# Headstock and tailstock welding positioner

**Product and buyer**
- Two columns that hold a heavy steel frame between them, lift it and turn it.
- Integrators buy it for welding cells. At the first site welders turn frames by crane and weld many seams overhead.
- 30 machines a year; price 140,000 USD, build cost under 75,000 USD.

**Work**
- Up to 6,804 kg, half on each end, its centre of gravity up to 127 mm off the turning axis; turning torque 8,474 N m.
- Frames 2,300 to 3,216 mm long, swing radius 1,140 mm. 250 mm free length for craning in. One person sets the length.
- 25 mm end plates. Head end: 22 mm holes at (±587, ±75), (±587, ±222), (±230, ±225) and (0, ±145) mm from the axis. Other end: two 40 mm holes 517 mm out, one 85 mm above the axis, the other 85 mm below; spacing within 1 mm.
- Welding heat lengthens a frame by up to 2 mm.
- Tooling face: 100 H7 bore, twelve M20 on 420 mm.

**Motion**
- Endless turning, one turn in 35 s or less.
- Axis from 600 mm or lower to 1,800 mm or higher above the floor, at 750 mm/min or more, ends level within 3 mm.
- 40 full-load lifts a day.
- Nothing moves with the power off, or with one brake failed. Emergency stop to ISO 13850.

**Site**
- 200 mm concrete slab; 5 to 40 °C; spatter and grinding dust.
- 480 V, three-phase, 60 Hz, 20 A.
- Weld return: 800 A continuous, to a fixed terminal.
- Within 7.5 × 1.1 m and 3,400 mm high, apart from floor cables and what turns with the frame.
- At most 4.5 t without the frame.

**Maker**
- A machine builder with milling, sheet and plate cutting, welding, turning, grinding, folding and panel wiring; suppliers for castings, forgings, mouldings, gears, springs and coatings.

---

## What the frame does to each column

Half the payload is 6,804 / 2 × 9.81 = 33.4 kN. It acts where the frame meets its work plate, 1,065 mm in front of the column's middle, so each column bends with 33.4 × 1.065 = 35.6 kN m. Carriage, head and tooling add an estimated 800 kg at the headstock, so its lift carries about 41 kN. The off-centre load gives 6,804 × 9.81 × 0.127 = 8.48 kN m, which is the stated torque.

The frame swings in 1,140 mm over rail stops 95 mm high, so for a full turn the axis is kept above 1,235 mm. The axis runs from 521 to 2,045 mm above the floor. The low end serves smaller frames held level, since the work plates' own corners swing in 731 mm.

## Choosing how to lift, turn and open the span

| Question | Chosen | Considered | Why it loses |
|---|---|---|---|
| Lift | ball screw with its own brake | sliding screw that locks itself | at 35% efficiency, 590 W of lifting needs 1.7 kW, and 1.1 kW heats the nut |
| | | chain and counterweights | 2 × 3.4 t breaks the 4.5 t limit |
| | | hydraulic cylinders | levelling and locking valves at both ends |
| Turning | worm slew drive | ring gear and pinion | a brake alone holds the load |
| Rotation motor | upright | lying across | reaches 1,010 mm from the axis; half the allowed width is 550 |
| Tail rotation | free ring | second drive | more cost, and it can fight the first |
| Span | tailstock on profile rails | wheels on plain rails | the rear wheels lift off |

The last one is plain statics. With guide blocks 616 mm apart, the load lifts the rear pair with 33.4 × (1,065 − 308) / 616 = 41 kN, before the column's own weight helps. Profile rails hold in both directions. Track, rail and blocks raise the tailstock's foot to 115 mm, so the headstock stands on a riser of that height and both columns share one design but for some holes.

## A column with a slot down its face

The neck must travel the full stroke through the front. Each column is therefore an H in plan: a 20 mm front plate, a 15 mm back plate and two 10 mm walls 400 mm apart over their outsides. The bending puts 35.6 / 0.6175 = 58 kN into front and back. Beside the hatch, at the highest point that sees the full moment, the back plate still has 392 × 15 mm: 10 MPa without help from the walls. Access and stiffness set these plates, not strength.

The cost aim settles the guide faces. Milling a 2.4 m welded column needs a long machine, so each rail sits on a separate milled bar. The bars are set true in the column, bedded in 2 mm of epoxy and screwed from the front.

## Carriage and neck

The load and the head's own weight tip the carriage with about 36 kN m. Block rows 460 mm apart take 36 / 0.46 / 2 = 39 kN per block. The turning torque adds 8,474 / 0.46 / 2 = 9.2 kN sideways. The size 45 blocks have a static rating of 136 kN, 2.8 times the sum.

Two 20 × 430 mm cheeks pass the 120 mm slot with 15 mm a side. At the neck flange they bend at 33.4 × 830 / 1,233 = 22 MPa (section modulus 1,233 cm³). The worst spot is the corner where the neck meets the hub; ribs inside the hub continue the cheeks there. I estimate 188 MPa against a yield of 345, still to be tested.

## Drives and what holds them

**Lift.** A 1.5 kW motor gives 8.1 N m. Through 20:1, gears of 45 and 55 teeth and a 12 mm lead, at 0.92 and 0.9 efficiency, that is 86 kN. The inverter limits it to 55 kN. Speed is 1,760 / 20 × 45 / 55 × 12 = 864 mm/min. The 63 mm screw hangs in tension from the top plate. The load drives it back with 41,000 × 0.012 × 0.9 / 2π = 70 N m, and a 250 N m spring brake sits on the screw itself, so a failed motor brake or broken gear drops nothing. A safety nut backs up the balls.

**Rotation.** A 5.5 kW motor gives 29.8 N m; × 9.7 × 90 × 0.42 = 10,900 N m at 2.0 rpm. The need is 8,474 plus an estimated 450 for the tail ring's drag. The worm locks itself, and the motor has a 60 N m brake.

**Tailstock.** It is pushed by hand. Two clamps grip the rail flanks with 25 kN each; at a friction of 0.1 to 0.15 they hold 10 to 15 kN.

## Letting the frame grow

The head end is bolted. The tail end rides on a round pin and a diamond pin. The diamond pin takes 1.3 mm of spacing error either way. Wave springs keep a 4 mm gap and go solid at 1.5, leaving 2.5 mm for growth. Keepers behind the end plate stop the frame leaving the pins.

## Weld current past the bearings

Current runs from frame to work plate, by a strap to the adapter flange, then through the faceplate to a sprung copper shoe and a 300 mm² cable. A laminate holder insulates the shoe from the head. The shoe's rubbing face, 47.7 mm across, carries 800 / 1,787 = 0.45 A/mm². The cable ends on a copper bar on the column.

Weld, motor and encoder cables hang in nested loops inside the headstock. The tailstock's two cables run round the floor that the frame sweeps. The cabinet, 210 mm deep, hangs on the column within the riser's width; its braking resistors sit inside the column. The cabinet's fan blows its air into that column too, where a closed slot would shut it in. The air therefore has its own way out, through two filter grilles side by side in the back plate, above the resistors.

## Making thirty a year

| Pieces | Material | Process and what it asks |
|---|---|---|
| Column, riser, track, carriage, head, arms | S355 | cut plate and sawn bar, welded; mating faces machined afterwards |
| Rail seats | S355 | milled bar, never welded, shoulder and seat in one set-up |
| Faceplates | S355 | cut and ground; pilot and dowel seats in one set-up |
| Gearbox mounts | S355 | cut ring, turned; both fits in one chucking |
| Bearing housings, pilots | C45 | turned |
| Gears, pins | 42CrMo4 | turned, gears hobbed; hardened and ground |
| Cabinet, covers | DC01 | laser-cut, cabinet folded; powder-coated |
| Shoe, terminal bar | copper | turned; sawn |

Sixty columns a year in cut plate need no patterns. Rails, screws, bearings, slew drive, gearmotors, brakes and switchgear are bought.

## Building and reaching it

The lift unit is built aside and lowered in from the top. The head's flange enters a 210 mm wide window and is bolted from behind. The gearmotor comes out through the back hatch, pinion on, hung from an eye under the top plate. One grease nipple faces the hatch.

## Check against the brief

| Target | Verdict |
|---|---|
| 6,804 kg, 8,474 N m | static strength and torque met by calculation: an estimated 188 MPa against 345 at the hub corner, 10,900 N m against 8,924; weld fatigue at that corner has to be worked out, then tested |
| Turn in 35 s, endless | met: 30 s |
| Axis 600 to 1,800 mm | met: 521 to 2,045 |
| 750 mm/min | met: 864 |
| Level within 3 mm | control stops the lifts at 2 mm; to be tested |
| Frames 2,300 to 3,216 mm | met: 2,036 to 3,585 between work plates |
| 250 mm free length | met: 323 past the pins |
| Growth 2 mm, spacing 1 mm | met: 2.5 and 1.3 |
| Frame holes, tooling face | met: M20 bolts at all fourteen places, 39.5 mm pins 517 mm out and 85 mm up and down; 100 H7, twelve M20 on 420 mm |
| One person sets the length | to be tested |
| 40 lifts a day | to be tested; lowering puts about 360 W into each 500 W resistor |
| Holding, emergency stop | all five brakes drop; to be tested |
| 800 A | not met: by handbook a 300 mm² cable for 90 °C carries about 780 A in free air at 30 °C and 710 at 40; it needs a thicker cable or a second one, with glands, bushes, lugs and the shoe's socket to suit; shoe to be tested |
| 480 V, 20 A | to be tested: 10.2 kW is 12.3 A before power factor and motor peaks |
| 7.5 × 1.1 m, 3,400 mm | met: 6.67 × 0.95 m, 3,055 with the motor at the top; cabinet door shut |
| 4.5 t | met by estimate, about 4.0 t; to be weighed |
| 200 mm slab | to be tested: about 6 kN per rear riser anchor, 2 more on one side from the torque, and up to 10 per track anchor |
| 5 to 40 °C, dust, spatter | dust not met until slot and window are closed; then to be tested, heat inside the columns included |
| Cost and price | not costed |

One weak spot stays open: there is no gimbal, so lifts out of step strain the frame and heads. The strain at the 2 mm cut-off has to be worked out before release; if it is too much, the cut-off must be tighter or a gimbal added. Besides the weld cable, two others must change before release, since each can crush someone. The model still lacks the cover and the clamps' force sensors described here.

The slot and its window are open and the screw has no bellows, so dust reaches it past sealed blocks, and a hand fits under the moving neck. A cover that travels with the neck must close both. How it folds away above and below the neck has to be worked out; it may cost some stroke, of which 79 mm is spare at the bottom and 245 at the top.

The keepers must be bolted on by hand, and they are what holds the frame if the clamps are left slack. A force sensor in each clamp must keep lifts and rotation dead until both grip. Its seat in the jaw has to be worked out, and its wiring too, since the junction box's four sockets are taken; whether it tells a tight clamp from a slack one has to be tested.

design.py (build123d, millimetres) builds the pieces and their assembly, and ends with product, the parts list, where each made piece names the folder of its shop programs. Its other words: bodies: what moves as one, the first standing still; joins: how the copies of a body hold; joints: a tree, each at 0 in the pose drawn; stops: copies that meet at the end of a range; loops: pins that close a linkage; couples: gears, screws, belts and cables; cables: drawn only; order: each copy with the way it comes from, and how far; show: about six seconds of the product at work; stands: false if it is held, hung or bolted down; mounted: what a wall, door or bench holds; carries: the load of its use; yearly: how many are made in a year; spec: the ratings, loads, sizes and flows of such a product; drives: what moves each axis; tools: tool points with their payload; tolerances: datums, sizes and fits that matter, by piece. Part 1 of 4:

FILE: design.py
"""Headstock and tailstock welding positioner with ball screw lifts: 6,804 kg, 8,474 N m.

A column's own frame has its origin on the floor under the column's middle and +x toward the work.
The tailstock is the same column turned half round. Plates are built flat, from z = 0 up.
"""
import math

from build123d import *


# ---------------------------------------------------------------- screws and holes
PITCH = {5: 0.8, 6: 1.0, 8: 1.25, 10: 1.5, 12: 1.75, 14: 2.0, 16: 2.0, 20: 2.5}
CLEAR = {5: 5.5, 6: 6.6, 8: 9.0, 10: 11.0, 12: 13.5, 14: 15.5, 16: 17.5, 20: 22.0}
COUNTERBORE = {6: (11, 6.5), 10: (18, 11), 12: (20, 13), 16: (26, 17)}  # across, deep
LEAD_IN = 1  # chamfer of pilots, seats and shaft ends
EDGE_BREAK = 0.5  # on the cut edges of plates that a hand meets
DOWEL, DOWEL_L, DOWEL_IN = 10, 40, 20
DOWEL_SLOT, SLOT_DEPTH, SLOT_PILOT = 12, 22, 9.5  # 10 H7 wide, in line with a slewing ring's dowels, which may be 1 off their pitch
ANGLE_R = 1.6  # inside radius of a bent angle, in thicknesses
GLAND_PLAY = 0.5


def four(x, y, about=(0, 0)):
    return [(about[0] + i * x, about[1] + j * y) for i, j in ((-1, -1), (1, -1), (1, 1), (-1, 1))]


def ring(d, count, start=0, about=(0, 0)):
    turns = [math.radians(start + 360 * k / count) for k in range(count)]
    return [(about[0] + d / 2 * math.cos(a), about[1] + d / 2 * math.sin(a)) for a in turns]


def row(count, pitch, middle=0):
    return [middle + pitch * (k - (count - 1) / 2) for k in range(count)]


def swung(points, angle):
    cos, sin = math.cos(math.radians(angle)), math.sin(math.radians(angle))
    return [(x * cos - y * sin, x * sin + y * cos) for x, y in points]


# ---------------------------------------------------------------- axes
SPAN = 5350  # column to column
RISER_H = 115
AXIS_Z = 1610
STROKE = 1524
AXIS_LOW = RISER_H + 406
LIFT_RANGE = [AXIS_LOW - AXIS_Z, AXIS_LOW + STROKE - AXIS_Z]
PAYLOAD_KG, TURN_TORQUE, ECCENTRICITY = 6804, 8474, 127

# ---------------------------------------------------------------- column
FOOT_L, FOOT_W, FOOT_T, FOOT_R = 800, 840, 25, 40
FOOT_TOP = RISER_H + FOOT_T
TOP = 2540
HALF_DEPTH, PLATE_T, BACK_T = 320, 20, 15
INSIDE_X = HALF_DEPTH - PLATE_T
PLATE_W, PLATE_TOP_W, TAPER_FROM, TAPER_TO = 760, 430, 1650, 2390
HALF_WIDTH, SIDE_T = 200, 10
INSIDE_Y = HALF_WIDTH - SIDE_T
TOP_T = 25
CEILING = TOP - TOP_T
SLOT_W, WINDOW_W, WINDOW_FROM = 120, 210, 450
WINDOW_TO = 950  # the neck's flange goes in here
SLING_HOLES = [(y, z, d) for y in (-335, 335) for z, d in ((345, 40), (258, 25))]  # in the tailstock only
HATCH_W, HATCH_H, HATCH_Z = 250, 1620, 1298  # behind the back cover
COVER_W, COVER_H, COVER_T = 320, 1720, 3
COVER_SCREWS = four(145, 842)
COVER_STUDS, COVER_STUD_D, COVER_STUD_HEAD = [(-70, 830), (70, 830)], 10, (18, 4)  # the cover hangs on these while its screws are out
KEYHOLE_W, KEYHOLE_D, KEYHOLE_L = 11, 20, 15
NAME_W, NAME_H, NAME_T, NAME_Z = 265, 760, 2, 1936
NAME_SCREWS = four(110, 358)
ENTRY_AT = (-135, 327)
ENTRY_W, ENTRY_H, ENTRY_T, ENTRY_HOLE = 240, 165, 3, (170, 112)
ENTRY_SCREWS = four(105, 68)
TIE_SCREW_AT = (15, 1330)
LOCK_BOLT_X, LOCK_BOLT_THREAD = 276, 20
BLANKING_BOLTS = [(y, z) for y in (-238, 238) for z in row(3, 254, 1645)]  # they close the holes for a head of fixed height
RIB_L, RIB_W, RIB_T, RIB_LEVELS = 440, 35, 12, (720, 1240, 1800)
RIB_HOLES, RIB_WAY, RIB_WAY_D = [(x, 22) for x in (50, 130)], (278, 18), 20
BUSH_PLAY = 0.1  # for the glue of a rubber cable bush
LEDGE_L, LEDGE_W, LEDGE_H, LEDGE_X = 430, 40, 39.5, -65  # ground from square bar
LEDGE_Y = INSIDE_Y - LEDGE_W / 2
LEDGE_SCREWS, LEDGE_DOWEL_X = (-250, -20, 120), -135
TOP_SCREWS = [(x, y) for y in (-LEDGE_Y, LEDGE_Y) for x in LEDGE_SCREWS]
TOP_DOWELS = [(LEDGE_DOWEL_X, y) for y in (-LEDGE_Y, LEDGE_Y)]
TOP_GAP = 1  # a side; the top plate is pushed against the near wall
BEARER_L, BEARER_T, BEARER_H, BEARER_X = 290, 25, 100, (-235, 227)
BEARER_SCREWS, BEARER_THREAD = (-70, 70), 24

# ---------------------------------------------------------------- profile rails: HGR45 with HGH45HA for the lifts, HGR55 with HGH55HA on the floor
RAIL_45 = dict(w=45, h=38, pitch=105, holes=21, length=2205, bore=(14, 20, 17), block=(171, 86, 70, 9.5), grid=(40, 30), thread=(10, 17))
RAIL_55 = dict(w=53, h=44, pitch=120, holes=20, length=2400, bore=(16, 23, 20), block=(205, 100, 80, 13), grid=(47.5, 37.5), thread=(12, 18))
RAIL_Y, RAIL_Z = 132, 1382  # lift rails
SEAT_L, SEAT_W, SEAT_T, SEAT_SHOULDER = 2225, 60, 18, (12.5, 7)
SEAT_Y = RAIL_45["w"] / 2 + SEAT_SHOULDER[0] - SEAT_W / 2  # the bar's middle, from the rail's
SEAT_HOLES = [(x, 0) for x in row(RAIL_45["holes"], RAIL_45["pitch"])]
SEAT_SCREWS = [(way * (n + 0.5) * RAIL_45["pitch"], 0) for way in (-1, 1) for n in range(1, 10, 2)]  # between the rail's own
FRONT_SCREWS = [(y, RAIL_Z + z) for y in (-RAIL_Y, RAIL_Y) for z, _ in SEAT_SCREWS]  # sunk in the front plate and painted
BED_T = 2  # epoxy, poured behind each seat once it is set true; it takes up the bow of the welded column
RAIL_X = INSIDE_X - BED_T - SEAT_T

# ---------------------------------------------------------------- riser and floor track
RISER_L, RISER_W, RISER_T, RISER_HOLE = 900, 950, 12, (680, 730)
WALL_X, WALL_Y, WALL_H = 395, 415, RISER_H - RISER_T
GUSSET_PLACES, GUSSET_FOOT, GUSSET_TIP, GUSSET_H = row(4, 200), 50, 8, 100
RISER_ANCHORS = four(424, 447) + [(x, y) for y in (-447, 447) for x in row(3, 200)] + four(424, 200)
ANCHOR_HOLE, RISER_ANCHOR_PROUD, TRACK_ANCHOR_PROUD = 18, 55, 40
TRACK_Y = 290
FOOT_BLOCKS = four(308, TRACK_Y)
FOOT_BOLTS = [p for at in FOOT_BLOCKS for p in four(*RAIL_55["grid"], at)]
PAD_L, PAD_W, PAD_T = 165, 2 * (WALL_Y - RISER_T - TRACK_Y), 25  # under the foot
PAD_X = WALL_X - RISER_T - PAD_L / 2
PAD_HOLES = four(*RAIL_55["grid"], (FOOT_BLOCKS[2][0] - PAD_X, 0))
STRIP_L, STRIP_W, STRIP_T, STRIP_X = 2640, 200, 15, 4900
STRIP_ANCHORS = [(x, y) for y in (-74, 74) for x in row(9, 322)]
TRACK_X, TRACK_W, TRACK_T, TRACK_SHOULDER = 4940, 70, 20, (10, 5)
TRACK_BAR_Y = RAIL_55["w"] / 2 + TRACK_SHOULDER[0] - TRACK_W / 2
STOP_L, STOP_W, STOP_H, STOP_PAD = 40, 60, 80, 15
TRACK_L = RAIL_55["length"]
TRACK_TOP = STRIP_T + TRACK_T
STOP_X = (TRACK_L + STOP_L) / 2
STOP_SCREWS = [(0, -16), (0, 16)]
TRACK_HOLES = [(x, 0) for x in row(RAIL_55["holes"], RAIL_55["pitch"])]
STRIP_STOP_HOLES = [(TRACK_X - STRIP_X + x, y) for x in (-STOP_X, STOP_X) for _, y in STOP_SCREWS]
RUN_OUT = RAIL_55["length"] / 2 - STOP_PAD - FOOT_BLOCKS[2][0] - RAIL_55["block"][0] / 2
TRAVEL_RANGE = [TRACK_X - RUN_OUT - SPAN, TRACK_X + RUN_OUT - SPAN]
CLAMP_L, CLAMP_W, CLAMP_H, CLAMP_JAW = 110, 110, 70, 38  # rail clamp
CLAMP_SLOT = (-RAIL_55["w"] / 2, RAIL_55["w"] / 2 + 2)  # 55 wide over the floor rail's 53
CLAMP_THREAD, CLAMP_SCREW_Z, CLAMP_SCREW_L, CLAMP_TIP = 20, 24, 100, 15  # its head stands just outside the foot, where a spanner swings
CLAMP_HOLES = [(-36, 0), (36, 0)]
CLAMP_BOLTS = [(x, y) for y in (-TRACK_Y, TRACK_Y) for x, _ in CLAMP_HOLES]
CLAMP_BOLT_D, CLAMP_BOLT_THREAD, CLAMP_PLAY = 16, 18, 0.2  # shoulder screws ISO 7379: the clamp hangs loose on them, so that both jaws bear
CLAMP_FLOAT = (CLEAR[CLAMP_BOLT_D] - CLAMP_BOLT_D) / 2

# ---------------------------------------------------------------- lift drive
SCREW_X, SCREW_D, SCREW_LEAD = 95, 63, 12
MODULE, PINION_TEETH, WHEEL_TEETH, BACKLASH = 4, 45, 55, 0.25
LIFT_MOTOR_X = SCREW_X - MODULE * (PINION_TEETH + WHEEL_TEETH) // 2
LIFT_GEARBOX_RATIO, LIFT_GEARBOX_H = 20, 142
DECK_Z, DECK_T, DECK_W, DECK_FROM, DECK_TO = FOOT_TOP + BEARER_H, 25, 290, -250, 240
DECK_TOP = DECK_Z + DECK_T
DECK_SCREWS = [(x, y) for x in BEARER_X for y in BEARER_SCREWS]
GEARBOX_PILOT, GEARBOX_CIRCLE = 110, 130  # IEC flange, 160 across
GEARBOX_SCREWS = ring(GEARBOX_CIRCLE, 4, 45)
MOUNT_D, MOUNT_T, MOUNT_SEAT, MOUNT_SPIGOT = 228, 12, 190, 10  # the pinion passes the seat, and the mount the hatch
MOUNT_SCREWS, GEARBOX_Z = ring(210, 4, 45), DECK_TOP + MOUNT_T
LUBRICATOR_AT, LUBRICATOR_D, LUBRICATOR_H, LUBRICATOR_THREAD = (60, 104), 22, 114, 10  # its brush greases the wheel's teeth
LOCK_D, LOCK_H, LOCK_SCREWS = 168, 110, ring(145, 3, 60)
STEADY = (40, 80, 18)  # bearing 6208; its outer ring floats 3 each way in the deck's through bore
STEADY_Z = DECK_Z + 4
THRUST = (50, 110, 54)  # bearing ZKLN 50110
GEAR_Z, GEAR_FACE = 190, 30
WHEEL_BORE, WHEEL_KEY, WHEEL_HUB = 35, (10, 8, 40, 5, 3.3), ((70, 46), (50, STEADY_Z - GEAR_Z))  # keys DIN 6885: wide, high, long, in shaft, in hub
PINION_BORE, PINION_KEY, PINION_HUB = 30, (8, 7, 32, 4, 3.3), ((60, 41),)
LOCK_BORE, LOCK_KEY = 45, (14, 9, 40, 5.5, 3.8)
KEY_Z, LOCK_KEY_Z = GEAR_Z + 5, DECK_TOP + 7
WASHER_D, WASHER_T, WEDGE_WASHER = 48, 6, (10.7, 16.6, 2)
HOUSING_D, HOUSING_H, HOUSING_FLOOR, HOUSING_BORE = 140, 90, 15, 90
HOUSING_FLANGE, HOUSING_FLANGE_T, HOUSING_SPIGOT, HOUSING_RECESS, FIT = 190, 20, 6, 7, 0.06
HOUSING_Z = CEILING - HOUSING_H
THRUST_Z = HOUSING_Z + HOUSING_FLOOR
HOUSING_SCREWS = ring(166, 6, 30)
CAP_Z, CAP_PILOT, CAP_NECK, CAP_HOLE, CAP_BORE = THRUST_Z + THRUST[2], THRUST[1] - 2 * FIT, 94, 95, 84
CAP_SLEEVE, CAP_H = CEILING + HOUSING_RECESS - CAP_Z, TOP - CAP_Z
NUT_D, NUT_FLANGE, NUT_FLANGE_T, NUT_L = 95, 135, 20, 125  # flange and holes to DIN 69051
NUT_SCREWS = [at for at in ring(115, 12, 15) if abs(at[1]) > abs(at[0]) / 2]
NUT_HOLE = NUT_D + 2  # the nut finds its place on the screw before its own screws are tightened
SAFETY_T, SAFETY_L = 15, 60
BUFFER_D, BUFFER_H, BUFFERS = 40, 40, [(197, -56), (197, 56)]
SWITCH_X, SWITCH_Y, SWITCH_Z, SWITCH_D, SWITCH_L, SWITCH_GAP = 155, -97, 45, 18, 56, 4
SWITCH_SLOT = (SWITCH_D + 12, SWITCH_D + 0.5)  # each switch is set to trip between the stroke's end and the buffers
BRACKET_W, BRACKET_FOOT, BRACKET_H, BRACKET_T = 34, 40, 70, 3
BRACKET_HOLES = [(27, -10), (27, 10)]
JUNCTION_AT, JUNCTION_SIZE, JUNCTION_EARS = (0, -118), (70, 44, 36), [(-43, 0), (43, 0)]
SOCKETS, SOCKET_L = four(18, 10), 9  # upper switch, lower switch, the load lock's release switch, encoder
SENSOR_PLUG, MOTOR_PLUG = (12, 15, 36), (25, 30, 50)  # thread, across, long; M12 to IEC 61076-2-101

# ---------------------------------------------------------------- carriage; heights count from the axis
CARRIAGE_T, CARRIAGE_W, CARRIAGE_FROM, CARRIAGE_TO = 25, 360, -210, 420
CARRIAGE_FACE = RAIL_X - RAIL_45["block"][2]
CARRIAGE_BACK = CARRIAGE_FACE - CARRIAGE_T
BLOCKS = [(y, z) for y in (-RAIL_Y, RAIL_Y) for z in (-130, 330)]
BLOCK_SCREWS = [p for at in BLOCKS for p in four(*reversed(RAIL_45["grid"]), at)]
HORN_FROM, HORN_TO, HORN_L = 118, 145, 32  # hard stops: behind the buffers they meet the deck, 14 past the stroke, or the top plate, 18 past it
SHELF_Z, SHELF_T, SHELF_L = 250, 25, 175
WEB_T, WEB_FROM, WEB_TO, WEB_TIP, WEB_FOOT = 20, -200, 410, 25, 40  # the webs back all four blocks
WEB_WAIST, WAIST_FROM, WAIST_TO = 100, -100, 120
CROSS_RIB_Z, CROSS_RIB_T, CROSS_RIB_L = -74, 25, 35  # from web to web, behind the neck's lower end
SHELF_W = 2 * RAIL_Y - WEB_T
NECK_W, NECK_T, NECK_FROM, NECK_TO = 174, 25, -60, 400
NECK_BOLTS = [(y, z) for y in (-66, 66) for z in (-30, 30, 310, 370)]
NECK_DOWELS, KEY_HOLE = [(-66, 120), (66, 120)], 32
CHEEK_T, CHEEK_GAP, CHEEK_L, CHEEK_H = 20, 50, 110, 430  # they leave a finger's 25 at the front plate and at the window's sill
WAY_Z, WAY_H, WAY_W = 112, 110, 46  # the cables' way through the neck
ARM_Y, ARM_W, ARM_T, ARM_L, ARM_LEG = 122, 52, 5, 155, 97
ARM_X = CARRIAGE_BACK - WEB_WAIST  # on the far web's edge
ARM_SCREWS, ARM_THREAD = [(RAIL_Y - ARM_Y, z) for z in (-58, -85)], 18  # across, down from the arm's top
LOOP_MOVING, LOOP_FIXED = (36, -16, -50), (-251, -199, -165)  # weld, motor and encoder cable, one loop within the other
ANCHOR_T, ANCHOR_L, ANCHOR_W, ANCHOR_AT = 5, 140, 90, (-210, 135)
GREASER_X, GREASER_SIZE, GREASER_EARS = 26, (24, 70, 30), [(0, -43), (0, 43)]  # one nipple, facing the hatch, feeds the nut and the four blocks
GREASE_WAYS, GREASE_WAY_D = [(y, z) for y in (-105, 105) for z in (20, 185)], 9

# ---------------------------------------------------------------- head
HEAD_X = CARRIAGE_FACE + NECK_T + CHEEK_L
HEAD_T, HEAD_D, HEAD_TONGUE = 25, 350, 120  # head plate
HUB_D, HUB_WALL, HUB_L = 324, 12, 100
HUB_RIB_L = 85  # inside the hub, in line with the cheeks: the ribs carry the neck on to the hub's upper and lower wall
HUB_RIB_H = 2 * math.floor(math.sqrt((HUB_D / 2 - HUB_WALL) ** 2 - (CHEEK_GAP / 2 + CHEEK_T) ** 2))
DISC_X, DISC_D, DISC_T = HEAD_X + HEAD_T + HUB_L, 560, 25
RING_X, RING_H, RING_BORE, RACE_D, RING_D, SLEW_D = DISC_X + DISC_T, 115, 380, 500, 612, 650
INNER_CIRCLE, OUTER_CIRCLE = 440, 560
RING_BOLTS, FACE_BOLTS = ring(INNER_CIRCLE, 18, 90), ring(OUTER_CIRCLE, 18, 90)
RING_DOWELS, FACE_DOWELS = ring(INNER_CIRCLE, 2), ring(OUTER_CIRCLE, 2)
EXIT_D, EXIT_BORE = 48, 42
WORM_Y, WORM_X, WORM_TOP, WORM_RATIO = 340, 56, 330, 90
TURN_GEARBOX_H, TURN_GEARBOX_RATIO, TURN_MOTOR_AT = 125, 9.7, (29, -100)
TURN_MOTOR = dict(d=220, length=210, cowl=255, pinion=(20, 80), canopy=90, eyes=0, socket=(-137, -20, 50))
LIFT_MOTOR = dict(d=176, length=210, cowl=165, pinion=(24, 68), canopy=0, eyes=2, socket=(-115, -20, 50))
FACE_X, FACE_D, FACE_T = RING_X + RING_H, 640, 31
PILOT_D, TOOL_BOLTS = 100, ring(420, 12, 15)  # tooling face: 100 H7 and 12 x M20 on 420
SHOE_Z, SHOE_D, SHOE_HEAD, SHOE_STEM, SHOE_L, SHOE_SOCKET = 85, 50, 40, 32, 160, (25, 35)  # weld return
EXITS = [(0, SHOE_Z), RING_BOLTS[0]]  # for the cables, in the head plate
HOLDER_D, HOLDER_L, HOLDER_FLOOR, HOLDER_FLANGE, HOLDER_FLANGE_T = 70, 105, 20, 125, 15
HOLDER_SCREWS, HOLDER_WASHER = [(-49, 0), (49, 0)], (8.4, 24, 2)  # ISO 7093
SPRING_D, SPRING_WIRE, SPRING_COILS, SPRING_FREE = 42, 4, 5, 80
SPRING_L = RING_H - HOLDER_FLOOR - SHOE_HEAD

# ---------------------------------------------------------------- adapter and work
FLANGE_X, FLANGE_D, FLANGE_T = FACE_X + FACE_T, 630, 25
PILOT_L, PILOT_BORE, PILOT_COLLAR, PILOT_COLLAR_T, PRESS = 25, 60, 112, 6, 0.08
BOX_X, BOX_L, BOX_W, BOX_H, BOX_SIDE, BOX_LID = FLANGE_X + FLANGE_T, 370, 500, 210, 20, 12
BOX_WINDOW = (85, 100, 26)  # from the flange, high, wide
LUG_BOLTS = [(150, 0)] + four(38, 70, (307, 0))
WORK_PLATE_X, WORK_PLATE_W, WORK_PLATE_H, WORK_PLATE_T = 1045, 1340, 585, 20
LUG_FROM, LUG_H, LUG_T, LUG_NOSE = 120, 180, 25, 20  # inside the arm
LUG_PLAY, LUG_BEVEL, LUG_BEVEL_ANGLE = 0.2, 3, 15  # a side, until the bolts draw the lugs to the cheeks
STRAP_AT, STRAP_DROP = (285, 0), 190  # the weld return's way past the arm's bolted joint
WORK_HOLE = 40
WORK_HOLES = [p for y in (343, 517) for z in (85, 160, 235) for p in four(y, z)]
WORK_BOLTS = four(587, 75) + four(587, 222) + four(230, 225) + [(0, -145), (0, 145)]
DRIVE_PINS = [(-517, 85), (517, -85)]  # the tail end floats on a round pin and a diamond pin
PITCH_LINE = math.degrees(math.atan2(*reversed(DRIVE_PINS[1])))
PIN_D, PIN_L, PIN_TAPER = WORK_HOLE - 0.5, 65, (2.5, 10)
PIN_SEAT, PIN_SEAT_L = WORK_HOLE - 0.03, WORK_PLATE_T - 1  # in the plate's 40 H7
PIN_HEAD, PIN_HEAD_T, PIN_SCREWS = 84, 12, four(26, 18)
DIAMOND, DIAMOND_L = (17, 24), PIN_L - WORK_PLATE_T - 1.5
KEEPER_D, KEEPER_T, KEEPER_THREAD = 70, 10, 28
WORK_X, WORK_L, WORK_END_T, WORK_DROP = WORK_PLATE_X + WORK_PLATE_T, 3216, 25, 15
HEAT_GAP, GAP_SPRING = SPAN - 2 * WORK_X - WORK_L, (41, 56)  # a wave spring on each pin keeps the gap that the work grows into

# ---------------------------------------------------------------- cabinet; u runs along x, v up, w out from the column
CAB_X, CAB_Z, CAB_W, CAB_H, CAB_D = 44, 935, 508, 610, 210
SHEET, BEND_R, RELIEF, CORNER_GAP = 1.5, 1.5, 0.4, 0.2
DOOR_D, SEAL_T, SEAL_SQUEEZED, SEAL_W, RIM_W, RIM_T, DOOR_RIM_W = 20, 6, 4.4, 8, 25, 3, 12
RIM_TOP = CAB_D - DOOR_D - SEAL_SQUEEZED
CAB_SCREWS, STANDOFFS, EARTH_AT = four(200, 262), four(195, 235), (-222, -240)
PANEL_W, PANEL_H, PANEL_T, PANEL_AT, STANDOFF_HOLE = 430, 540, 5, 12, 8.7
PANEL_TOP = PANEL_AT + PANEL_T
SEAL_WASHER, SEAL_LIP = (10.4, 14, 1), (8, 10.4, 1.3)  # bonded seal: steel ring, and the rubber lip before it is squeezed
DEVICE_HOLE = 22.5  # IEC 60947-5-1 panel hole
STOP_AT, LAMP_AT, ISOLATOR_AT, SELECTORS = (-44, 78), (61, 75), (119, 135), [(11, -2), (11, -82)]
LATCHES, CAM_L, CAM_W, CAM_T, CAM_RAMP = [(208, -173), (208, 173)], 33, 19, 4, (6, 2.5)
CAM_SQUARE, CAM_PLAY = 8, 0.3  # the insert's square, and the play across it in the cam's punched hole
HINGE_D, HINGE_L, HINGE_PIN, HINGE_GAP, HINGES = 10, 30, 6, 1, (-215, 215)
HINGE_U, HINGE_W = -(CAB_W + HINGE_D) / 2 - HINGE_GAP, CAB_D - DOOR_D - HINGE_D / 2 - HINGE_GAP
RECEIVER_AT = (216, 36)
FAN_AT, FAN_SIZE, FAN_T, FAN_HOLE, GRILLE_T = (-187, 120), 120, 25, 116, 6  # in the cabinet's floor
FAN_SCREWS = four(52.5, 52.5)  # those of a 120 mm fan
VENT_AT = (60, 238)  # the air leaves at the top, through the cabinet's back into the column
OUTLETS = [(-70, 2300), (70, 2300)]  # and from there through the column's back plate, above the braking resistors
BACK_GLAND_AT, BACK_GLAND_WAY = (-52, 220), 28  # for the braking resistors
PANEL_NOTCH = (-70, 130, 172)  # round vent and gland: from u, to u, from v
DOOR_WIRES, CLIP_U, CLIP_W, DOOR_EARTH_U = (78, -2, -180), -150, 197, -110
WELD_CABLE = 30  # 300 mm2, fine-stranded, in rubber for 90 C
GLANDS = {40: (WELD_CABLE, 50, 46), 25: (15, 33, 34), 16: (8, 20, 24)}  # thread: cable, across flats, high
CAB_GLAND_W = 75
CAB_GLANDS = [(-114, 16), (-82, 25), (-37, 25), (1, 16), (39, 25), (77, 16), (150, 25), (192, 16)]
# weld return, turn motor, turn encoder; head lift motor and signals; tail lift motor and signals
ENTRY_GLANDS = [(50, 25, 40), (-5, 28, 25), (-52, 28, 16), (20, -29, 25), (60, -29, 16), (-58, -29, 25), (-19, -29, 16)]
TAIL_GLANDS = ENTRY_GLANDS[3:5]
TURN_INVERTER, LIFT_INVERTER = (110, 190, 160), (72, 160, 150)
TURN_INVERTER_AT, LIFT_INVERTERS = (-130, 155), [(-170, -125), (-90, -125)]
RESISTOR, RESISTORS = (60, 335, 30), [(-95, 2070), (50, 2070)]  # high inside the headstock's near wall
DIN_H, DIN_RAILS = 7.5, [(75, ISOLATOR_AT[1]), (75, -10), (50, -165)]  # top-hat rail EN 60715, 35 x 7.5
DIN_L, TERMINAL_RAIL_L, DIN_END = 280, 200, 10
ISOLATOR, ISOLATOR_SHAFT, SHAFT_IN = (50, 80, 70), (6, 145), 10  # the shaft's end enters the door's handle
BAR_W, BAR_H, BAR_T, BAR_AT, INSULATOR_H = 150, 120, 25, (135, 425), 25
BAR_SCREWS, BAR_BOLTS = [(35, -40), (35, 40)], [(-45, -22), (-45, 30)]
PALM_W, PALM_T, BARREL_D, DISC_SPRING, INSULATOR_THREAD = 44, 6, 36, (13, 29, 3), 12

BASE = (Align.CENTER, Align.CENTER, Align.MIN)


def ears(at, size):
    """The two screws above and below a device."""
    return [(at[0], at[1] + way * (size[1] / 2 + 8)) for way in (-1, 1)]


def moved(points, by):
    return [(x + by[0], y + by[1]) for x, y in points]


DEVICE_SCREWS = ears(TURN_INVERTER_AT, TURN_INVERTER) + [p for at in LIFT_INVERTERS for p in ears(at, LIFT_INVERTER)]
RESISTOR_SCREWS = [p for at in RESISTORS for p in ears(at, RESISTOR)]
DIN_SCREWS = [(u + way * (length / 2 - DIN_END), v) for (u, v), length in zip(DIN_RAILS, (DIN_L, DIN_L, TERMINAL_RAIL_L)) for way in (-1, 1)]
SWITCH_SCREWS = moved(BRACKET_HOLES, (SWITCH_X, SWITCH_Y))
ANCHOR_SCREWS = [(x - INSIDE_X, INSIDE_Y - y) for x, y in RIB_HOLES]
GREASER_SCREWS = moved(GREASER_EARS, (GREASER_X - SCREW_X, 0))
PIN_HOLES = [p for at in DRIVE_PINS for p in moved(swung(PIN_SCREWS, PITCH_LINE), at)]
SIDE_HOLES = moved(NAME_SCREWS, (0, NAME_Z)) + moved(ENTRY_SCREWS, ENTRY_AT)
CABINET_HOLES = moved(CAB_SCREWS, (CAB_X, CAB_Z)) + moved(BAR_SCREWS, BAR_AT)
VENT_SCREWS = moved(FAN_SCREWS, VENT_AT)
COLUMN_VENT_SCREWS = moved(VENT_SCREWS, (CAB_X, CAB_Z))
OUTLET_SCREWS = [p for at in OUTLETS for p in moved(FAN_SCREWS, at)]
CAB_BACK_HOLES = [(CLEAR[8], CAB_SCREWS), (STANDOFF_HOLE, STANDOFFS), (6, [EARTH_AT]), (FAN_HOLE, [VENT_AT]), (CLEAR[5], VENT_SCREWS), (16 + GLAND_PLAY, [BACK_GLAND_AT])]
CAB_WALL_HOLES = (  # u, w, diameter, floor or roof
    [(u, CAB_GLAND_W, thread + GLAND_PLAY, -1) for u, thread in CAB_GLANDS] + [(*RECEIVER_AT, 16 + GLAND_PLAY, 1)]
    + [(*FAN_AT, FAN_HOLE, -1)] + [(*at, CLEAR[5], -1) for at in moved(FAN_SCREWS, FAN_AT)])
DOOR_HOLES = [(-u, v) for u, v in (STOP_AT, LAMP_AT, ISOLATOR_AT, *SELECTORS, *LATCHES)]


# ================================================================ features that many pieces share
def holes(d, points, z=0, depth=None):
    with Locations(*[(x, y, z) for x, y in points]):
        Hole(d / 2, depth)


def counterbores(d, points, z):
    with Locations(*[(x, y, z) for x, y in points]):
        CounterBoreHole(CLEAR[d] / 2, COUNTERBORE[d][0] / 2, COUNTERBORE[d][1])


def blind_threads(d, points, z, depth):
    """The thread to depth, and the tap drill three pitches further."""
    holes(d, points, z, depth)
    holes(d - PITCH[d], points, z, depth + 3 * PITCH[d])


def seat(d, at, z, depth=None, down=False):
    """A bored seat with a lead-in at its mouth, which looks up, or down."""
    with Locations(Location((*at, z), (180 * down, 0, 0))):
        CounterSinkHole(d / 2, d / 2 + LEAD_IN, depth, 90)


def break_edges(plate, underside=True):
    """Round a flat plate's outline and the cut-outs that it has so far."""
    lower, upper = plate.faces().filter_by(Plane.XY).sort_by(Axis.Z)
    chamfer(upper.edges() + lower.edges() if underside else upper.edges(), EDGE_BREAK)


def break_mouths(d, points, z):
    with Locations(*[(x, y, z - EDGE_BREAK) for x, y in points]):
        Cone(d / 2, d / 2 + EDGE_BREAK, EDGE_BREAK, align=BASE, mode=Mode.SUBTRACT)


def dowel_seats(pair, z):
    """For a slewing ring's two dowels, in line along x: a round hole places the ring, and a slot from z down clocks it."""
    holes(DOWEL, pair[:1])
    holes(SLOT_PILOT, pair[1:])
    with BuildSketch(Plane.XY.offset(z)) as slot:
        with Locations(pair[1]):
            SlotOverall(DOWEL_SLOT, DOWEL)
    extrude(slot.sketch, amount=-SLOT_DEPTH, mode=Mode.SUBTRACT)


def drum(d, z0, z1, at=(0, 0), mode=Mode.ADD):
    with Locations((*at, z0)):
        Cylinder(d / 2, z1 - z0, align=BASE, mode=mode)


def block(x0, x1, y0, y1, z0, z1, mode=Mode.ADD):
    with Locations(((x0 + x1) / 2, (y0 + y1) / 2, (z0 + z1) / 2)):
        Box(abs(x1 - x0), abs(y1 - y0), abs(z1 - z0), mode=mode)


def hexagon(across, z0, z1):
    with BuildSketch(Plane.XY.offset(z0)) as flats:
        RegularPolygon(across / 2, 6, major_radius=False)
    extrude(flats.sketch, amount=z1 - z0)


def turned(profile, mode=Mode.ADD):
    """Revolves (radius, z) points about the z axis."""
    with BuildSketch(Plane.XZ) as section:
        Polygon(*profile, align=None)
    revolve(section.sketch, Axis.Z, mode=mode)


def keyway(bore, key, z0, z1):
    block(0, bore / 2 + key[4], -key[0] / 2, key[0] / 2, z0, z1, Mode.SUBTRACT)


def key_seat(shaft, key, z0):
    with BuildSketch(Plane.YZ.offset(shaft / 2 - key[3])) as slot:
        with Locations((0, z0 + key[2] / 2)):
            SlotOverall(key[2], key[0], rotation=90)
    extrude(slot.sketch, amount=key[1], mode=Mode.SUBTRACT)


def angle_section(foot, leg, t):
    """A sheet bent square: the heel at the origin, the foot along x, the leg along y."""
    with BuildSketch() as section:
        Polygon((0, 0), (foot, 0), (foot, t), (t, t), (t, leg), (0, leg), align=None)
        fillet(section.vertices().sort_by_distance((t, t))[0], ANGLE_R * t)
        fillet(section.vertices().sort_by_distance((0, 0))[0], (ANGLE_R + 1) * t)
    return section.sketch


def shouldered_bar(length, wide, thick, middle, shoulder):
    """A rail's seat along x, with the datum shoulder on +y."""
    edge = middle + wide / 2
    block(-length / 2, length / 2, edge - wide, edge, 0, thick)
    block(-length / 2, length / 2, edge - shoulder[0], edge, thick, thick + shoulder[1])


def pan(depth):
    """A folded tray of the cabinet's outline, open toward +z."""
    heel = BEND_R + SHEET
    for plane, turn, wide, long in ((Plane.XZ, 0, CAB_W, CAB_H), (Plane.YZ, 90, CAB_H, CAB_W)):
        with BuildSketch(plane) as section:
            Rectangle(wide, depth, align=(Align.CENTER, Align.MIN))
            fillet(section.vertices().group_by(Axis.Y)[0], heel)
            with Locations((0, SHEET)):
                RectangleRounded(wide - 2 * SHEET, 2 * depth, BEND_R, align=(Align.CENTER, Align.MIN), mode=Mode.SUBTRACT)
        extrude(section.sketch, amount=long / 2 - heel - RELIEF, both=True)
        with Locations((0, 0, heel + RELIEF)), PolarLocations((wide - SHEET) / 2, 2, turn):
            Box(SHEET, long - 2 * (SHEET + CORNER_GAP), depth - heel - RELIEF, align=BASE)


# ================================================================ riser and floor track
def make_riser_base():
    with BuildPart() as base:
        with BuildSketch():
            RectangleRounded(RISER_L, RISER_W, 6)
            RectangleRounded(*RISER_HOLE, 30, mode=Mode.SUBTRACT)
        extrude(amount=RISER_T)
        break_edges(base, underside=False)
        holes(ANCHOR_HOLE, RISER_ANCHORS)
    return base.part


def make_riser_side():
    with BuildPart() as wall:
        Box(2 * WALL_X, WALL_H, RISER_T, align=(Align.CENTER, Align.MIN, Align.MIN))
        chamfer(wall.edges().filter_by(Axis.Y).group_by(Axis.Z)[-1], EDGE_BREAK)
    return wall.part


def make_riser_end():
    with BuildPart() as wall:
        Box(2 * (WALL_Y - RISER_T), WALL_H, RISER_T, align=(Align.CENTER, Align.MIN, Align.MIN))
    return wall.part


def make_riser_gusset():
    with BuildPart() as gusset:
        with BuildSketch():
            Polygon((0, 0), (GUSSET_FOOT, 0), (GUSSET_TIP, GUSSET_H), (0, GUSSET_H), align=None)
        extrude(amount=RISER_T)
    return gusset.part


def make_riser_pad():
    with BuildPart() as pad:
        Box(PAD_L, PAD_W, PAD_T, align=BASE)
        holes(12, PAD_HOLES)
    return pad.part


def make_floor_strip():
    with BuildPart() as strip:
        with BuildSketch():
            RectangleRounded(STRIP_L, STRIP_W, 6)
        extrude(amount=STRIP_T)
        break_edges(strip, underside=False)
        holes(ANCHOR_HOLE, STRIP_ANCHORS)
        holes(12, STRIP_STOP_HOLES)
    return strip.part


def make_track_bar():
    with BuildPart() as bar:
        shouldered_bar(TRACK_L, TRACK_W, TRACK_T, TRACK_BAR_Y, TRACK_SHOULDER)
        holes(14, TRACK_HOLES)
    return bar.part


def make_rail_stop():
    with BuildPart() as stop:
        Box(STOP_L, STOP_W, STOP_H, align=BASE)
        counterbores(12, STOP_SCREWS, STOP_H)
    return stop.part


def make_rail_clamp():
    """Straddles the floor rail and floats under the foot: the screw in one jaw draws the other against the rail."""
    with BuildPart() as clamp:
        Box(CLAMP_L, CLAMP_W, CLAMP_H, align=BASE)
        block(-CLAMP_L, CLAMP_L, *CLAMP_SLOT, 0, CLAMP_JAW, Mode.SUBTRACT)
        holes(12, CLAMP_HOLES)
        with Locations(Plane((0, CLAMP_W / 2, CLAMP_SCREW_Z), z_dir=(0, 1, 0))):
            Hole(CLAMP_THREAD / 2, CLAMP_W / 2)
    return clamp.part


# ================================================================ column
def make_foot_plate():
    with BuildPart() as foot:
        with BuildSketch():
            RectangleRounded(FOOT_L, FOOT_W, FOOT_R)
        extrude(amount=FOOT_T)
        holes(CLEAR[CLAMP_BOLT_D], CLAMP_BOLTS)
        break_edges(foot)
        holes(CLEAR[12], FOOT_BOLTS)
    return foot.part


def column_outline(sling_holes):
    half = [(PLATE_W / 2, FOOT_TOP), (PLATE_W / 2, TAPER_FROM), (PLATE_TOP_W / 2, TAPER_TO), (PLATE_TOP_W / 2, TOP)]
    with BuildSketch() as outline:
        Polygon(*half, *[(-y, z) for y, z in reversed(half)], align=None)
        for y, z, d in sling_holes:
            with Locations((y, z)):
                Circle(d / 2, mode=Mode.SUBTRACT)
    return outline.sketch


def front_plate(sling_holes):
    with BuildSketch() as outline:
        add(column_outline(sling_holes))
        with Locations((0, WINDOW_FROM)):
            RectangleRounded(WINDOW_W, WINDOW_TO - WINDOW_FROM, 10, align=(Align.CENTER, Align.MIN), mode=Mode.SUBTRACT)
            RectangleRounded(SLOT_W, CEILING - WINDOW_FROM, 10, align=(Align.CENTER, Align.MIN), mode=Mode.SUBTRACT)
    break_edges(extrude(outline.sketch, amount=PLATE_T))
    holes(CLEAR[16], BLANKING_BOLTS)
    counterbores(12, FRONT_SCREWS, PLATE_T)
    break_mouths(COUNTERBORE[12][0], FRONT_SCREWS, PLATE_T)


def back_plate(sling_holes):
    with BuildSketch() as outline:
        add(column_outline(sling_holes))
        with Locations((0, HATCH_Z)):
            RectangleRounded(HATCH_W, HATCH_H, 40, mode=Mode.SUBTRACT)
        with Locations(*moved(COVER_STUDS, (0, HATCH_Z + (KEYHOLE_W - COVER_STUD_D) / 2 + KEYHOLE_L))):
            Circle(KEYHOLE_D / 2, mode=Mode.SUBTRACT)
            with Locations((0, -KEYHOLE_L / 2)):
                SlotCenterToCenter(KEYHOLE_L, KEYHOLE_W, rotation=90, mode=Mode.SUBTRACT)
    break_edges(extrude(outline.sketch, amount=BACK_T))
    holes(8, moved(COVER_SCREWS, (0, HATCH_Z)))


def make_front_plate():
    with BuildPart() as plate:
        front_plate([])
    return plate.part


def make_tail_front_plate():
    with BuildPart() as plate:
        front_plate(SLING_HOLES)
    return plate.part


def make_back_plate():
    with BuildPart() as plate:
        back_plate([])
        holes(FAN_HOLE, OUTLETS)
        holes(5, OUTLET_SCREWS)
    return plate.part


def make_tail_back_plate():
    with BuildPart() as plate:
        back_plate(SLING_HOLES)
    return plate.part


def side_wall():
    """Only its top edge lies open; the others are welded."""
    with BuildSketch() as outline:
        with Locations((0, FOOT_TOP)):
            Rectangle(2 * INSIDE_X, TOP - FOOT_TOP, align=(Align.CENTER, Align.MIN))
        with Locations(ENTRY_AT):
            RectangleRounded(*ENTRY_HOLE, 10, mode=Mode.SUBTRACT)
    wall = extrude(outline.sketch, amount=SIDE_T)
    chamfer(wall.edges().filter_by(Axis.X).group_by(Axis.Y)[-1], EDGE_BREAK)


def make_side_plate():
    with BuildPart() as plate:
        side_wall()
        holes(6, SIDE_HOLES + [TIE_SCREW_AT])
    return plate.part


def make_cabinet_side_plate():
    with BuildPart() as plate:
        side_wall()
        holes(6, SIDE_HOLES)
        holes(8, CABINET_HOLES)
        holes(5, COLUMN_VENT_SCREWS + RESISTOR_SCREWS)
        holes(FAN_HOLE, moved([VENT_AT], (CAB_X, CAB_Z)))
        holes(BACK_GLAND_WAY, moved([BACK_GLAND_AT], (CAB_X, CAB_Z)))
        holes(CLEAR[10], [(LOCK_BOLT_X, TOP - TOP_T / 2)])
    return plate.part


def make_rail_seat():
    with BuildPart() as bar:
        shouldered_bar(SEAT_L, SEAT_W, SEAT_T, SEAT_Y, SEAT_SHOULDER)
        holes(12, SEAT_HOLES + SEAT_SCREWS)
    return bar.part


def make_seat_bed():
    with BuildPart() as bed:
        block(-SEAT_L / 2, SEAT_L / 2, SEAT_Y - SEAT_W / 2, SEAT_Y + SEAT_W / 2, -BED_T, 0)
        holes(CLEAR[12], SEAT_SCREWS)
    return bed.part


def make_wall_rib():
    with BuildPart() as rib:
        Box(RIB_L, RIB_W, RIB_T, align=Align.MIN)
        holes(8, RIB_HOLES)
        holes(RIB_WAY_D, [RIB_WAY])
    return rib.part


def make_top_ledge():
    with BuildPart() as ledge:
        Box(LEDGE_L, LEDGE_W, LEDGE_H, align=BASE)
        holes(12, [(x - LEDGE_X, 0) for x in LEDGE_SCREWS])
        holes(DOWEL, [(LEDGE_DOWEL_X - LEDGE_X, 0)])
    return ledge.part


def make_deck_bearer():
    with BuildPart() as bearer:
        Box(BEARER_L, BEARER_T, BEARER_H, align=BASE)
        blind_threads(12, [(y, 0) for y in BEARER_SCREWS], BEARER_H, BEARER_THREAD)
    return bearer.part


def make_top_plate():
    with BuildPart() as plate:
        with BuildSketch():
            with Locations((0, -TOP_GAP)):
                RectangleRounded(2 * (INSIDE_X - TOP_GAP), 2 * (INSIDE_Y - TOP_GAP), 15)
        extrude(amount=TOP_T)
        holes(CAP_HOLE, [(SCREW_X, 0)])
        break_edges(plate, underside=False)
        drum(HOUSING_D, 0, HOUSING_RECESS, (SCREW_X, 0), Mode.SUBTRACT)
        with Locations((SCREW_X, 0, 0)):
            Cone(HOUSING_D / 2 + LEAD_IN, HOUSING_D / 2, LEAD_IN, align=BASE, mode=Mode.SUBTRACT)
        for d, points in ((12, TOP_SCREWS), (10, moved(HOUSING_SCREWS, (SCREW_X, 0)))):
            counterbores(d, points, TOP_T)
            break_mouths(COUNTERBORE[d][0], points, TOP_T)
        for d, points in ((DOWEL, TOP_DOWELS), (8, BUFFERS), (10, [(LIFT_MOTOR_X, 0)])):  # the last is for the hoist eye over the gearmotor
            holes(d, points)
            break_mouths(d, points, TOP_T)
        holes(5, [(x, -y) for x, y in SWITCH_SCREWS])
        with Locations(Plane((LOCK_BOLT_X, -INSIDE_Y, TOP_T / 2), z_dir=(0, -1, 0))):
            blind_threads(10, [(0, 0)], 0, LOCK_BOLT_THREAD)
    return plate.part


def make_back_cover():
    with BuildPart() as cover:
        with BuildSketch():
            RectangleRounded(COVER_W, COVER_H, 10)
        extrude(amount=COVER_T)
        break_edges(cover)
        holes(CLEAR[8], COVER_SCREWS)
    return cover.part


def make_nameplate():
    with BuildPart() as plate:
        with BuildSketch():
            RectangleRounded(NAME_W, NAME_H, 6)
        extrude(amount=NAME_T)
        break_edges(plate, underside=False)
        holes(CLEAR[6], NAME_SCREWS)
    return plate.part


def entry_plate(glands):
    with BuildSketch() as outline:
        RectangleRounded(ENTRY_W, ENTRY_H, 8)
    extrude(outline.sketch, amount=ENTRY_T)
    holes(CLEAR[6], ENTRY_SCREWS)
    for x, z, thread in glands:
        holes(thread + GLAND_PLAY, [(x, z)])


def make_gland_plate():
    with BuildPart() as plate:
        entry_plate(ENTRY_GLANDS)
    return plate.part


def make_tail_gland_plate():  # where the tailstock's cables leave one column and enter the other
    with BuildPart() as plate:
        entry_plate(TAIL_GLANDS)
    return plate.part


def make_blank_plate():
    with BuildPart() as plate:
        entry_plate([])
    return plate.part


# ================================================================ lift drive
def make_drive_deck():
    with BuildPart() as deck:
        with BuildSketch():
            with Locations(((DECK_FROM + DECK_TO) / 2, 0)):
                RectangleRounded(DECK_TO - DECK_FROM, DECK_W, 15)
        extrude(amount=DECK_T)
        seat(MOUNT_SEAT, (LIFT_MOTOR_X, 0), DECK_T)
        seat(STEADY[1], (SCREW_X, 0), 0, down=True)
        holes(CLEAR[12], DECK_SCREWS)
        holes(LUBRICATOR_THREAD, [LUBRICATOR_AT])
        holes(CLEAR[8], moved(LOCK_SCREWS, (SCREW_X, 0)))
        holes(8, BUFFERS + moved(MOUNT_SCREWS, (LIFT_MOTOR_X, 0)))
        holes(5, SWITCH_SCREWS + moved(JUNCTION_EARS, JUNCTION_AT))
    return deck.part


def make_gearbox_mount():
    """Screwed down from above, so that the gearmotor lifts out with its pinion on."""
    top, spigot = MOUNT_SPIGOT + MOUNT_T, MOUNT_SEAT / 2 - FIT
    with BuildPart() as mount:
        turned([(0, 0), (spigot - LEAD_IN, 0), (spigot, LEAD_IN), (spigot, MOUNT_SPIGOT), (MOUNT_D / 2, MOUNT_SPIGOT), (MOUNT_D / 2, top), (0, top)])
        seat(GEARBOX_PILOT, (0, 0), top)
        holes(CLEAR[8], GEARBOX_SCREWS + MOUNT_SCREWS)
    return mount.part


def spur_teeth(teeth):
    """Involute teeth of 20 degrees, one of them on +x."""
    pitch = MODULE * teeth / 2
    base, root, tip = pitch * math.cos(math.radians(20)), pitch - 1.25 * MODULE, pitch + MODULE

    def involute(r):
        return math.tan(math.acos(base / r)) - math.acos(base / r)

    def flank(r, side):
        a = side * ((math.pi * MODULE / 2 - BACKLASH) / (2 * pitch) + involute(pitch) - involute(r))
        return r * math.cos(a), r * math.sin(a)

    with BuildSketch() as tooth:
        with BuildLine():
            for side in (-1, 1):
                ThreePointArc(flank(root, side), flank(pitch - MODULE / 4, side), flank(tip, side))
            ThreePointArc(flank(tip, -1), (tip, 0), flank(tip, 1))
            Line(flank(root, -1), flank(root, 1))
        make_face()
    with BuildSketch() as wheel:
        Circle(root)
        with PolarLocations(0, teeth):
            add(tooth.sketch)
    return wheel.sketch


def gear(teeth, bore, key, hub):
    extrude(spur_teeth(teeth), amount=GEAR_FACE)
    for d, top in hub:
        drum(d, GEAR_FACE, top)
    seat(bore, (0, 0), hub[-1][1])
    keyway(bore, key, 0, hub[-1][1])


def make_screw_wheel():
    with BuildPart() as wheel:
        gear(WHEEL_TEETH, WHEEL_BORE, WHEEL_KEY, WHEEL_HUB)
    return wheel.part


def make_motor_pinion():
    with BuildPart() as pinion:
        gear(PINION_TEETH, PINION_BORE, PINION_KEY, PINION_HUB)
    return pinion.part


def make_end_washer():
    with BuildPart() as washer:
        Cylinder(WASHER_D / 2, WASHER_T, align=BASE)
        chamfer(washer.edges().sort_by(Axis.Z)[-1], LEAD_IN)
        holes(CLEAR[10], [(0, 0)])
    return washer.part


def make_thrust_housing():
    top, spigot = HOUSING_H + HOUSING_SPIGOT, (HOUSING_D - FIT) / 2
    with BuildPart() as housing:
        turned([(0, 0), (HOUSING_D / 2 - LEAD_IN, 0), (HOUSING_D / 2, LEAD_IN), (HOUSING_D / 2, HOUSING_H - HOUSING_FLANGE_T),
                (HOUSING_FLANGE / 2, HOUSING_H - HOUSING_FLANGE_T), (HOUSING_FLANGE / 2, HOUSING_H), (spigot, HOUSING_H),
                (spigot, top - LEAD_IN), (spigot - LEAD_IN, top), (0, top)])
        seat(THRUST[1], (0, 0), top, top - HOUSING_FLOOR)
        holes(HOUSING_BORE, [(0, 0)])
        holes(10, HOUSING_SCREWS)
    return housing.part


def make_thrust_cap():
    """Clamped between the bearing's outer ring and the top plate, which takes the screw's upward thrust."""
    sleeve, neck = CAP_PILOT / 2, CAP_NECK / 2
    with BuildPart() as cap:
        turned([(CAP_BORE / 2, 0), (sleeve - LEAD_IN, 0), (sleeve, LEAD_IN), (sleeve, CAP_SLEEVE), (neck, CAP_SLEEVE),
                (neck, CAP_H - LEAD_IN), (neck - LEAD_IN, CAP_H), (0, CAP_H), (0, CAP_SLEEVE), (CAP_BORE / 2, CAP_SLEEVE)])
    return cap.part


def make_switch_bracket():
    with BuildPart() as bracket:
        with BuildSketch(Plane.XZ):
            add(angle_section(BRACKET_FOOT, BRACKET_H, BRACKET_T))
        extrude(amount=BRACKET_W / 2, both=True)
        holes(CLEAR[5], BRACKET_HOLES)
        with BuildSketch(Plane.YZ):
            with Locations((0, SWITCH_Z)):
                SlotOverall(*SWITCH_SLOT, rotation=90)
        extrude(amount=BRACKET_T, mode=Mode.SUBTRACT)
    return bracket.part


# ================================================================ carriage and head
def make_carriage_plate():
    with BuildPart() as plate:
        with BuildSketch():
            with Locations((0, CARRIAGE_FROM)):
                RectangleRounded(CARRIAGE_W, CARRIAGE_TO - CARRIAGE_FROM, 10, align=(Align.CENTER, Align.MIN))
            with Locations(*[(way * (HORN_FROM + HORN_TO) / 2, (CARRIAGE_FROM + CARRIAGE_TO) / 2) for way in (-1, 1)]):
                RectangleRounded(HORN_TO - HORN_FROM, CARRIAGE_TO - CARRIAGE_FROM + 2 * HORN_L, 2)
            with Locations((14, WAY_Z)):
                RectangleRounded(WAY_W + 28, WAY_H, 15, mode=Mode.SUBTRACT)
        extrude(amount=CARRIAGE_T)
        holes(CLEAR[RAIL_45["thread"][0]], BLOCK_SCREWS)
        holes(CLEAR[16], NECK_BOLTS)
        holes(DOWEL, NECK_DOWELS)
        holes(GREASE_WAY_D, GREASE_WAYS)
    return plate.part

def make_carriage_web():
    with BuildPart() as web:
        with BuildSketch():
            Polygon((0, WEB_FROM), (0, WEB_TO), (-WEB_TIP, WEB_TO), (-SHELF_L, SHELF_Z + 2 * SHELF_T), (-SHELF_L, SHELF_Z - SHELF_T),
                    (-WEB_WAIST, WAIST_TO), (-WEB_WAIST, WAIST_FROM), (-WEB_FOOT, WEB_FROM), align=None)
        extrude(amount=WEB_T)
        with Locations(*[Plane((-WEB_WAIST, z, WEB_T / 2), z_dir=(-1, 0, 0)) for _, z in ARM_SCREWS]):
            blind_threads(8, [(0, 0)], 0, ARM_THREAD)
    return web.part


def make_carriage_rib():
    with BuildPart() as rib:
        Box(SHELF_W, CROSS_RIB_L, CROSS_RIB_T, align=BASE)
    return rib.part


def make_nut_shelf():
    """Its origin is on the screw's axis."""
    with BuildPart() as shelf:
        block(CARRIAGE_BACK - SHELF_L - SCREW_X, CARRIAGE_BACK - SCREW_X, -SHELF_W / 2, SHELF_W / 2, 0, SHELF_T)
        holes(NUT_HOLE, [(0, 0)])
        holes(12, NUT_SCREWS)
        holes(5, GREASER_SCREWS)
    return shelf.part


def make_neck_flange():
    with BuildPart() as flange:
        with BuildSketch():
            with Locations((0, NECK_FROM)):
                RectangleRounded(NECK_W, NECK_TO - NECK_FROM, 10, align=(Align.CENTER, Align.MIN))
            with Locations((0, WAY_Z)):
                RectangleRounded(WAY_W, WAY_H, 15, mode=Mode.SUBTRACT)
            with Locations(*[RING_BOLTS[k] for k in (-1, 0, 1)]):  # the key's way to three ring bolts
                Circle(KEY_HOLE / 2, mode=Mode.SUBTRACT)
        extrude(amount=NECK_T)
        holes(16, NECK_BOLTS)
        holes(DOWEL, NECK_DOWELS)
    return flange.part


def make_neck_cheek():
    with BuildPart() as cheek:
        Box(CHEEK_L, CHEEK_H, CHEEK_T, align=(Align.MIN, Align.CENTER, Align.MIN))
    return cheek.part


def make_head_plate():
    with BuildPart() as plate:
        with BuildSketch():
            Circle(HEAD_D / 2)
            RectangleRounded(HEAD_TONGUE, NECK_TO, 15, align=(Align.CENTER, Align.MIN))
        extrude(amount=HEAD_T)
        holes(EXIT_D, EXITS)
        break_edges(plate)
    return plate.part


def make_head_hub():
    with BuildPart() as hub:
        Cylinder(HUB_D / 2, HUB_L, align=BASE)
        holes(HUB_D - 2 * HUB_WALL, [(0, 0)])
    return hub.part


def make_hub_rib():
    with BuildPart() as rib:
        Box(HUB_RIB_L, HUB_RIB_H, CHEEK_T, align=(Align.MIN, Align.CENTER, Align.MIN))
    return rib.part


def make_ring_disc():
    with BuildPart() as disc:
        Cylinder(DISC_D / 2, DISC_T, align=BASE)
        break_edges(disc)
        holes(CLEAR[16], RING_BOLTS)
        dowel_seats(RING_DOWELS, DISC_T)
        holes(EXIT_D, [(0, SHOE_Z)])
        holes(8, moved(HOLDER_SCREWS, (0, SHOE_Z)))
    return disc.part


def make_faceplate():
    with BuildPart() as plate:
        Cylinder(FACE_D / 2, FACE_T, align=BASE)
        break_edges(plate)
        seat(PILOT_D, (0, 0), FACE_T)
        counterbores(16, FACE_BOLTS, FACE_T)
        dowel_seats(FACE_DOWELS, SLOT_DEPTH)
        holes(COUNTERBORE[16][0], FACE_DOWELS[1:], FACE_T, FACE_T - SLOT_DEPTH)  # a relief, so that a short cutter finishes the slot
        holes(20, TOOL_BOLTS)
    return plate.part


def make_shoe_holder():
    """Insulates the weld shoe from the head, so that no weld current passes a bearing."""
    with BuildPart() as holder:
        drum(HOLDER_FLANGE, 0, HOLDER_FLANGE_T)
        drum(HOLDER_D, HOLDER_FLANGE_T, HOLDER_L)
        seat(SHOE_D, (0, 0), HOLDER_L, HOLDER_L - HOLDER_FLOOR)
        holes(SHOE_STEM + 1, [(0, 0)])
        holes(CLEAR[8], HOLDER_SCREWS)
    return holder.part


def make_weld_shoe():
    """The rubbing face is on z = 0 and runs in conductive grease; the fine-stranded cable is soldered into the stem."""
    head, stem = SHOE_D / 2 - 0.15, SHOE_STEM / 2
    with BuildPart() as shoe:
        turned([(0, 0), (head - LEAD_IN, 0), (head, LEAD_IN), (head, SHOE_HEAD), (stem, SHOE_HEAD), (stem, SHOE_L - LEAD_IN), (stem - LEAD_IN, SHOE_L), (0, SHOE_L)])
        holes(SHOE_SOCKET[0], [(0, 0)], SHOE_L, SHOE_SOCKET[1])
    return shoe.part


def make_shoe_spring():
    with BuildPart() as spring:
        Cylinder(SPRING_D / 2, SPRING_L, align=BASE)
        holes(SPRING_D - 2 * SPRING_WIRE, [(0, 0)])
    return spring.part


def make_cable_arm():
    """Carries the moving end of the cable loop; its heel is at the origin, the arm runs along x and the leg up."""
    with BuildPart() as arm:
        with BuildSketch(Plane.XZ):
            add(angle_section(ARM_L, ARM_LEG, ARM_T))
        extrude(amount=ARM_W / 2, both=True)
        for x, thread in zip(LOOP_MOVING, GLANDS):
            holes(thread + GLAND_PLAY, [(ARM_X - x, 0)])
        with Locations(*[Plane((0, y, -z), z_dir=(1, 0, 0)) for y, z in ARM_SCREWS]):
            Hole(CLEAR[8] / 2, ARM_T)
    return arm.part


def make_cable_anchor():
    """Carries the fixed end of the cable loop."""
    with BuildPart() as anchor:
        with BuildSketch():
            with Locations(ANCHOR_AT):
                RectangleRounded(ANCHOR_L, ANCHOR_W, 8)
        extrude(amount=ANCHOR_T)
        for x, thread in zip(LOOP_FIXED, GLANDS):
            holes(thread + GLAND_PLAY, [(x, ARM_Y)])
        holes(CLEAR[8], ANCHOR_SCREWS)
    return anchor.part


# ================================================================ adapter
def make_adapter_flange():
    with BuildPart() as flange:
        Cylinder(FLANGE_D / 2, FLANGE_T, align=BASE)
        break_edges(flange)
        seat(PILOT_D, (0, 0), FLANGE_T)
        holes(CLEAR[20], TOOL_BOLTS)
        holes(12, [STRAP_AT])
    return flange.part


def make_adapter_pilot():
    """Pressed into the flange up to its collar; the nose slips into the faceplate."""
    nose, tight, neck = (PILOT_D - FIT) / 2, (PILOT_D + PRESS) / 2, PILOT_COLLAR_T + FLANGE_T - 1
    tip = PILOT_COLLAR_T + FLANGE_T + PILOT_L
    with BuildPart() as pilot:
        turned([(PILOT_BORE / 2, 0), (PILOT_COLLAR / 2, 0), (PILOT_COLLAR / 2, PILOT_COLLAR_T), (tight, PILOT_COLLAR_T), (tight, neck - 1),
                (nose, neck), (nose, tip - LEAD_IN), (nose - LEAD_IN, tip), (PILOT_BORE / 2, tip)])
    return pilot.part


def make_arm_plate():
    with BuildPart() as plate:
        Box(BOX_L, BOX_W - 2 * BOX_SIDE, BOX_LID, align=(Align.MIN, Align.CENTER, Align.MIN))
        break_edges(plate)
    return plate.part


def make_arm_cheek():
    with BuildPart() as cheek:
        with BuildSketch():
            Rectangle(BOX_L, BOX_H, align=(Align.MIN, Align.CENTER))
            with Locations((BOX_WINDOW[0], 0)):
                SlotOverall(*BOX_WINDOW[1:], rotation=90, mode=Mode.SUBTRACT)
        extrude(amount=BOX_SIDE)
        break_edges(cheek)
        holes(CLEAR[16], LUG_BOLTS)
    return cheek.part
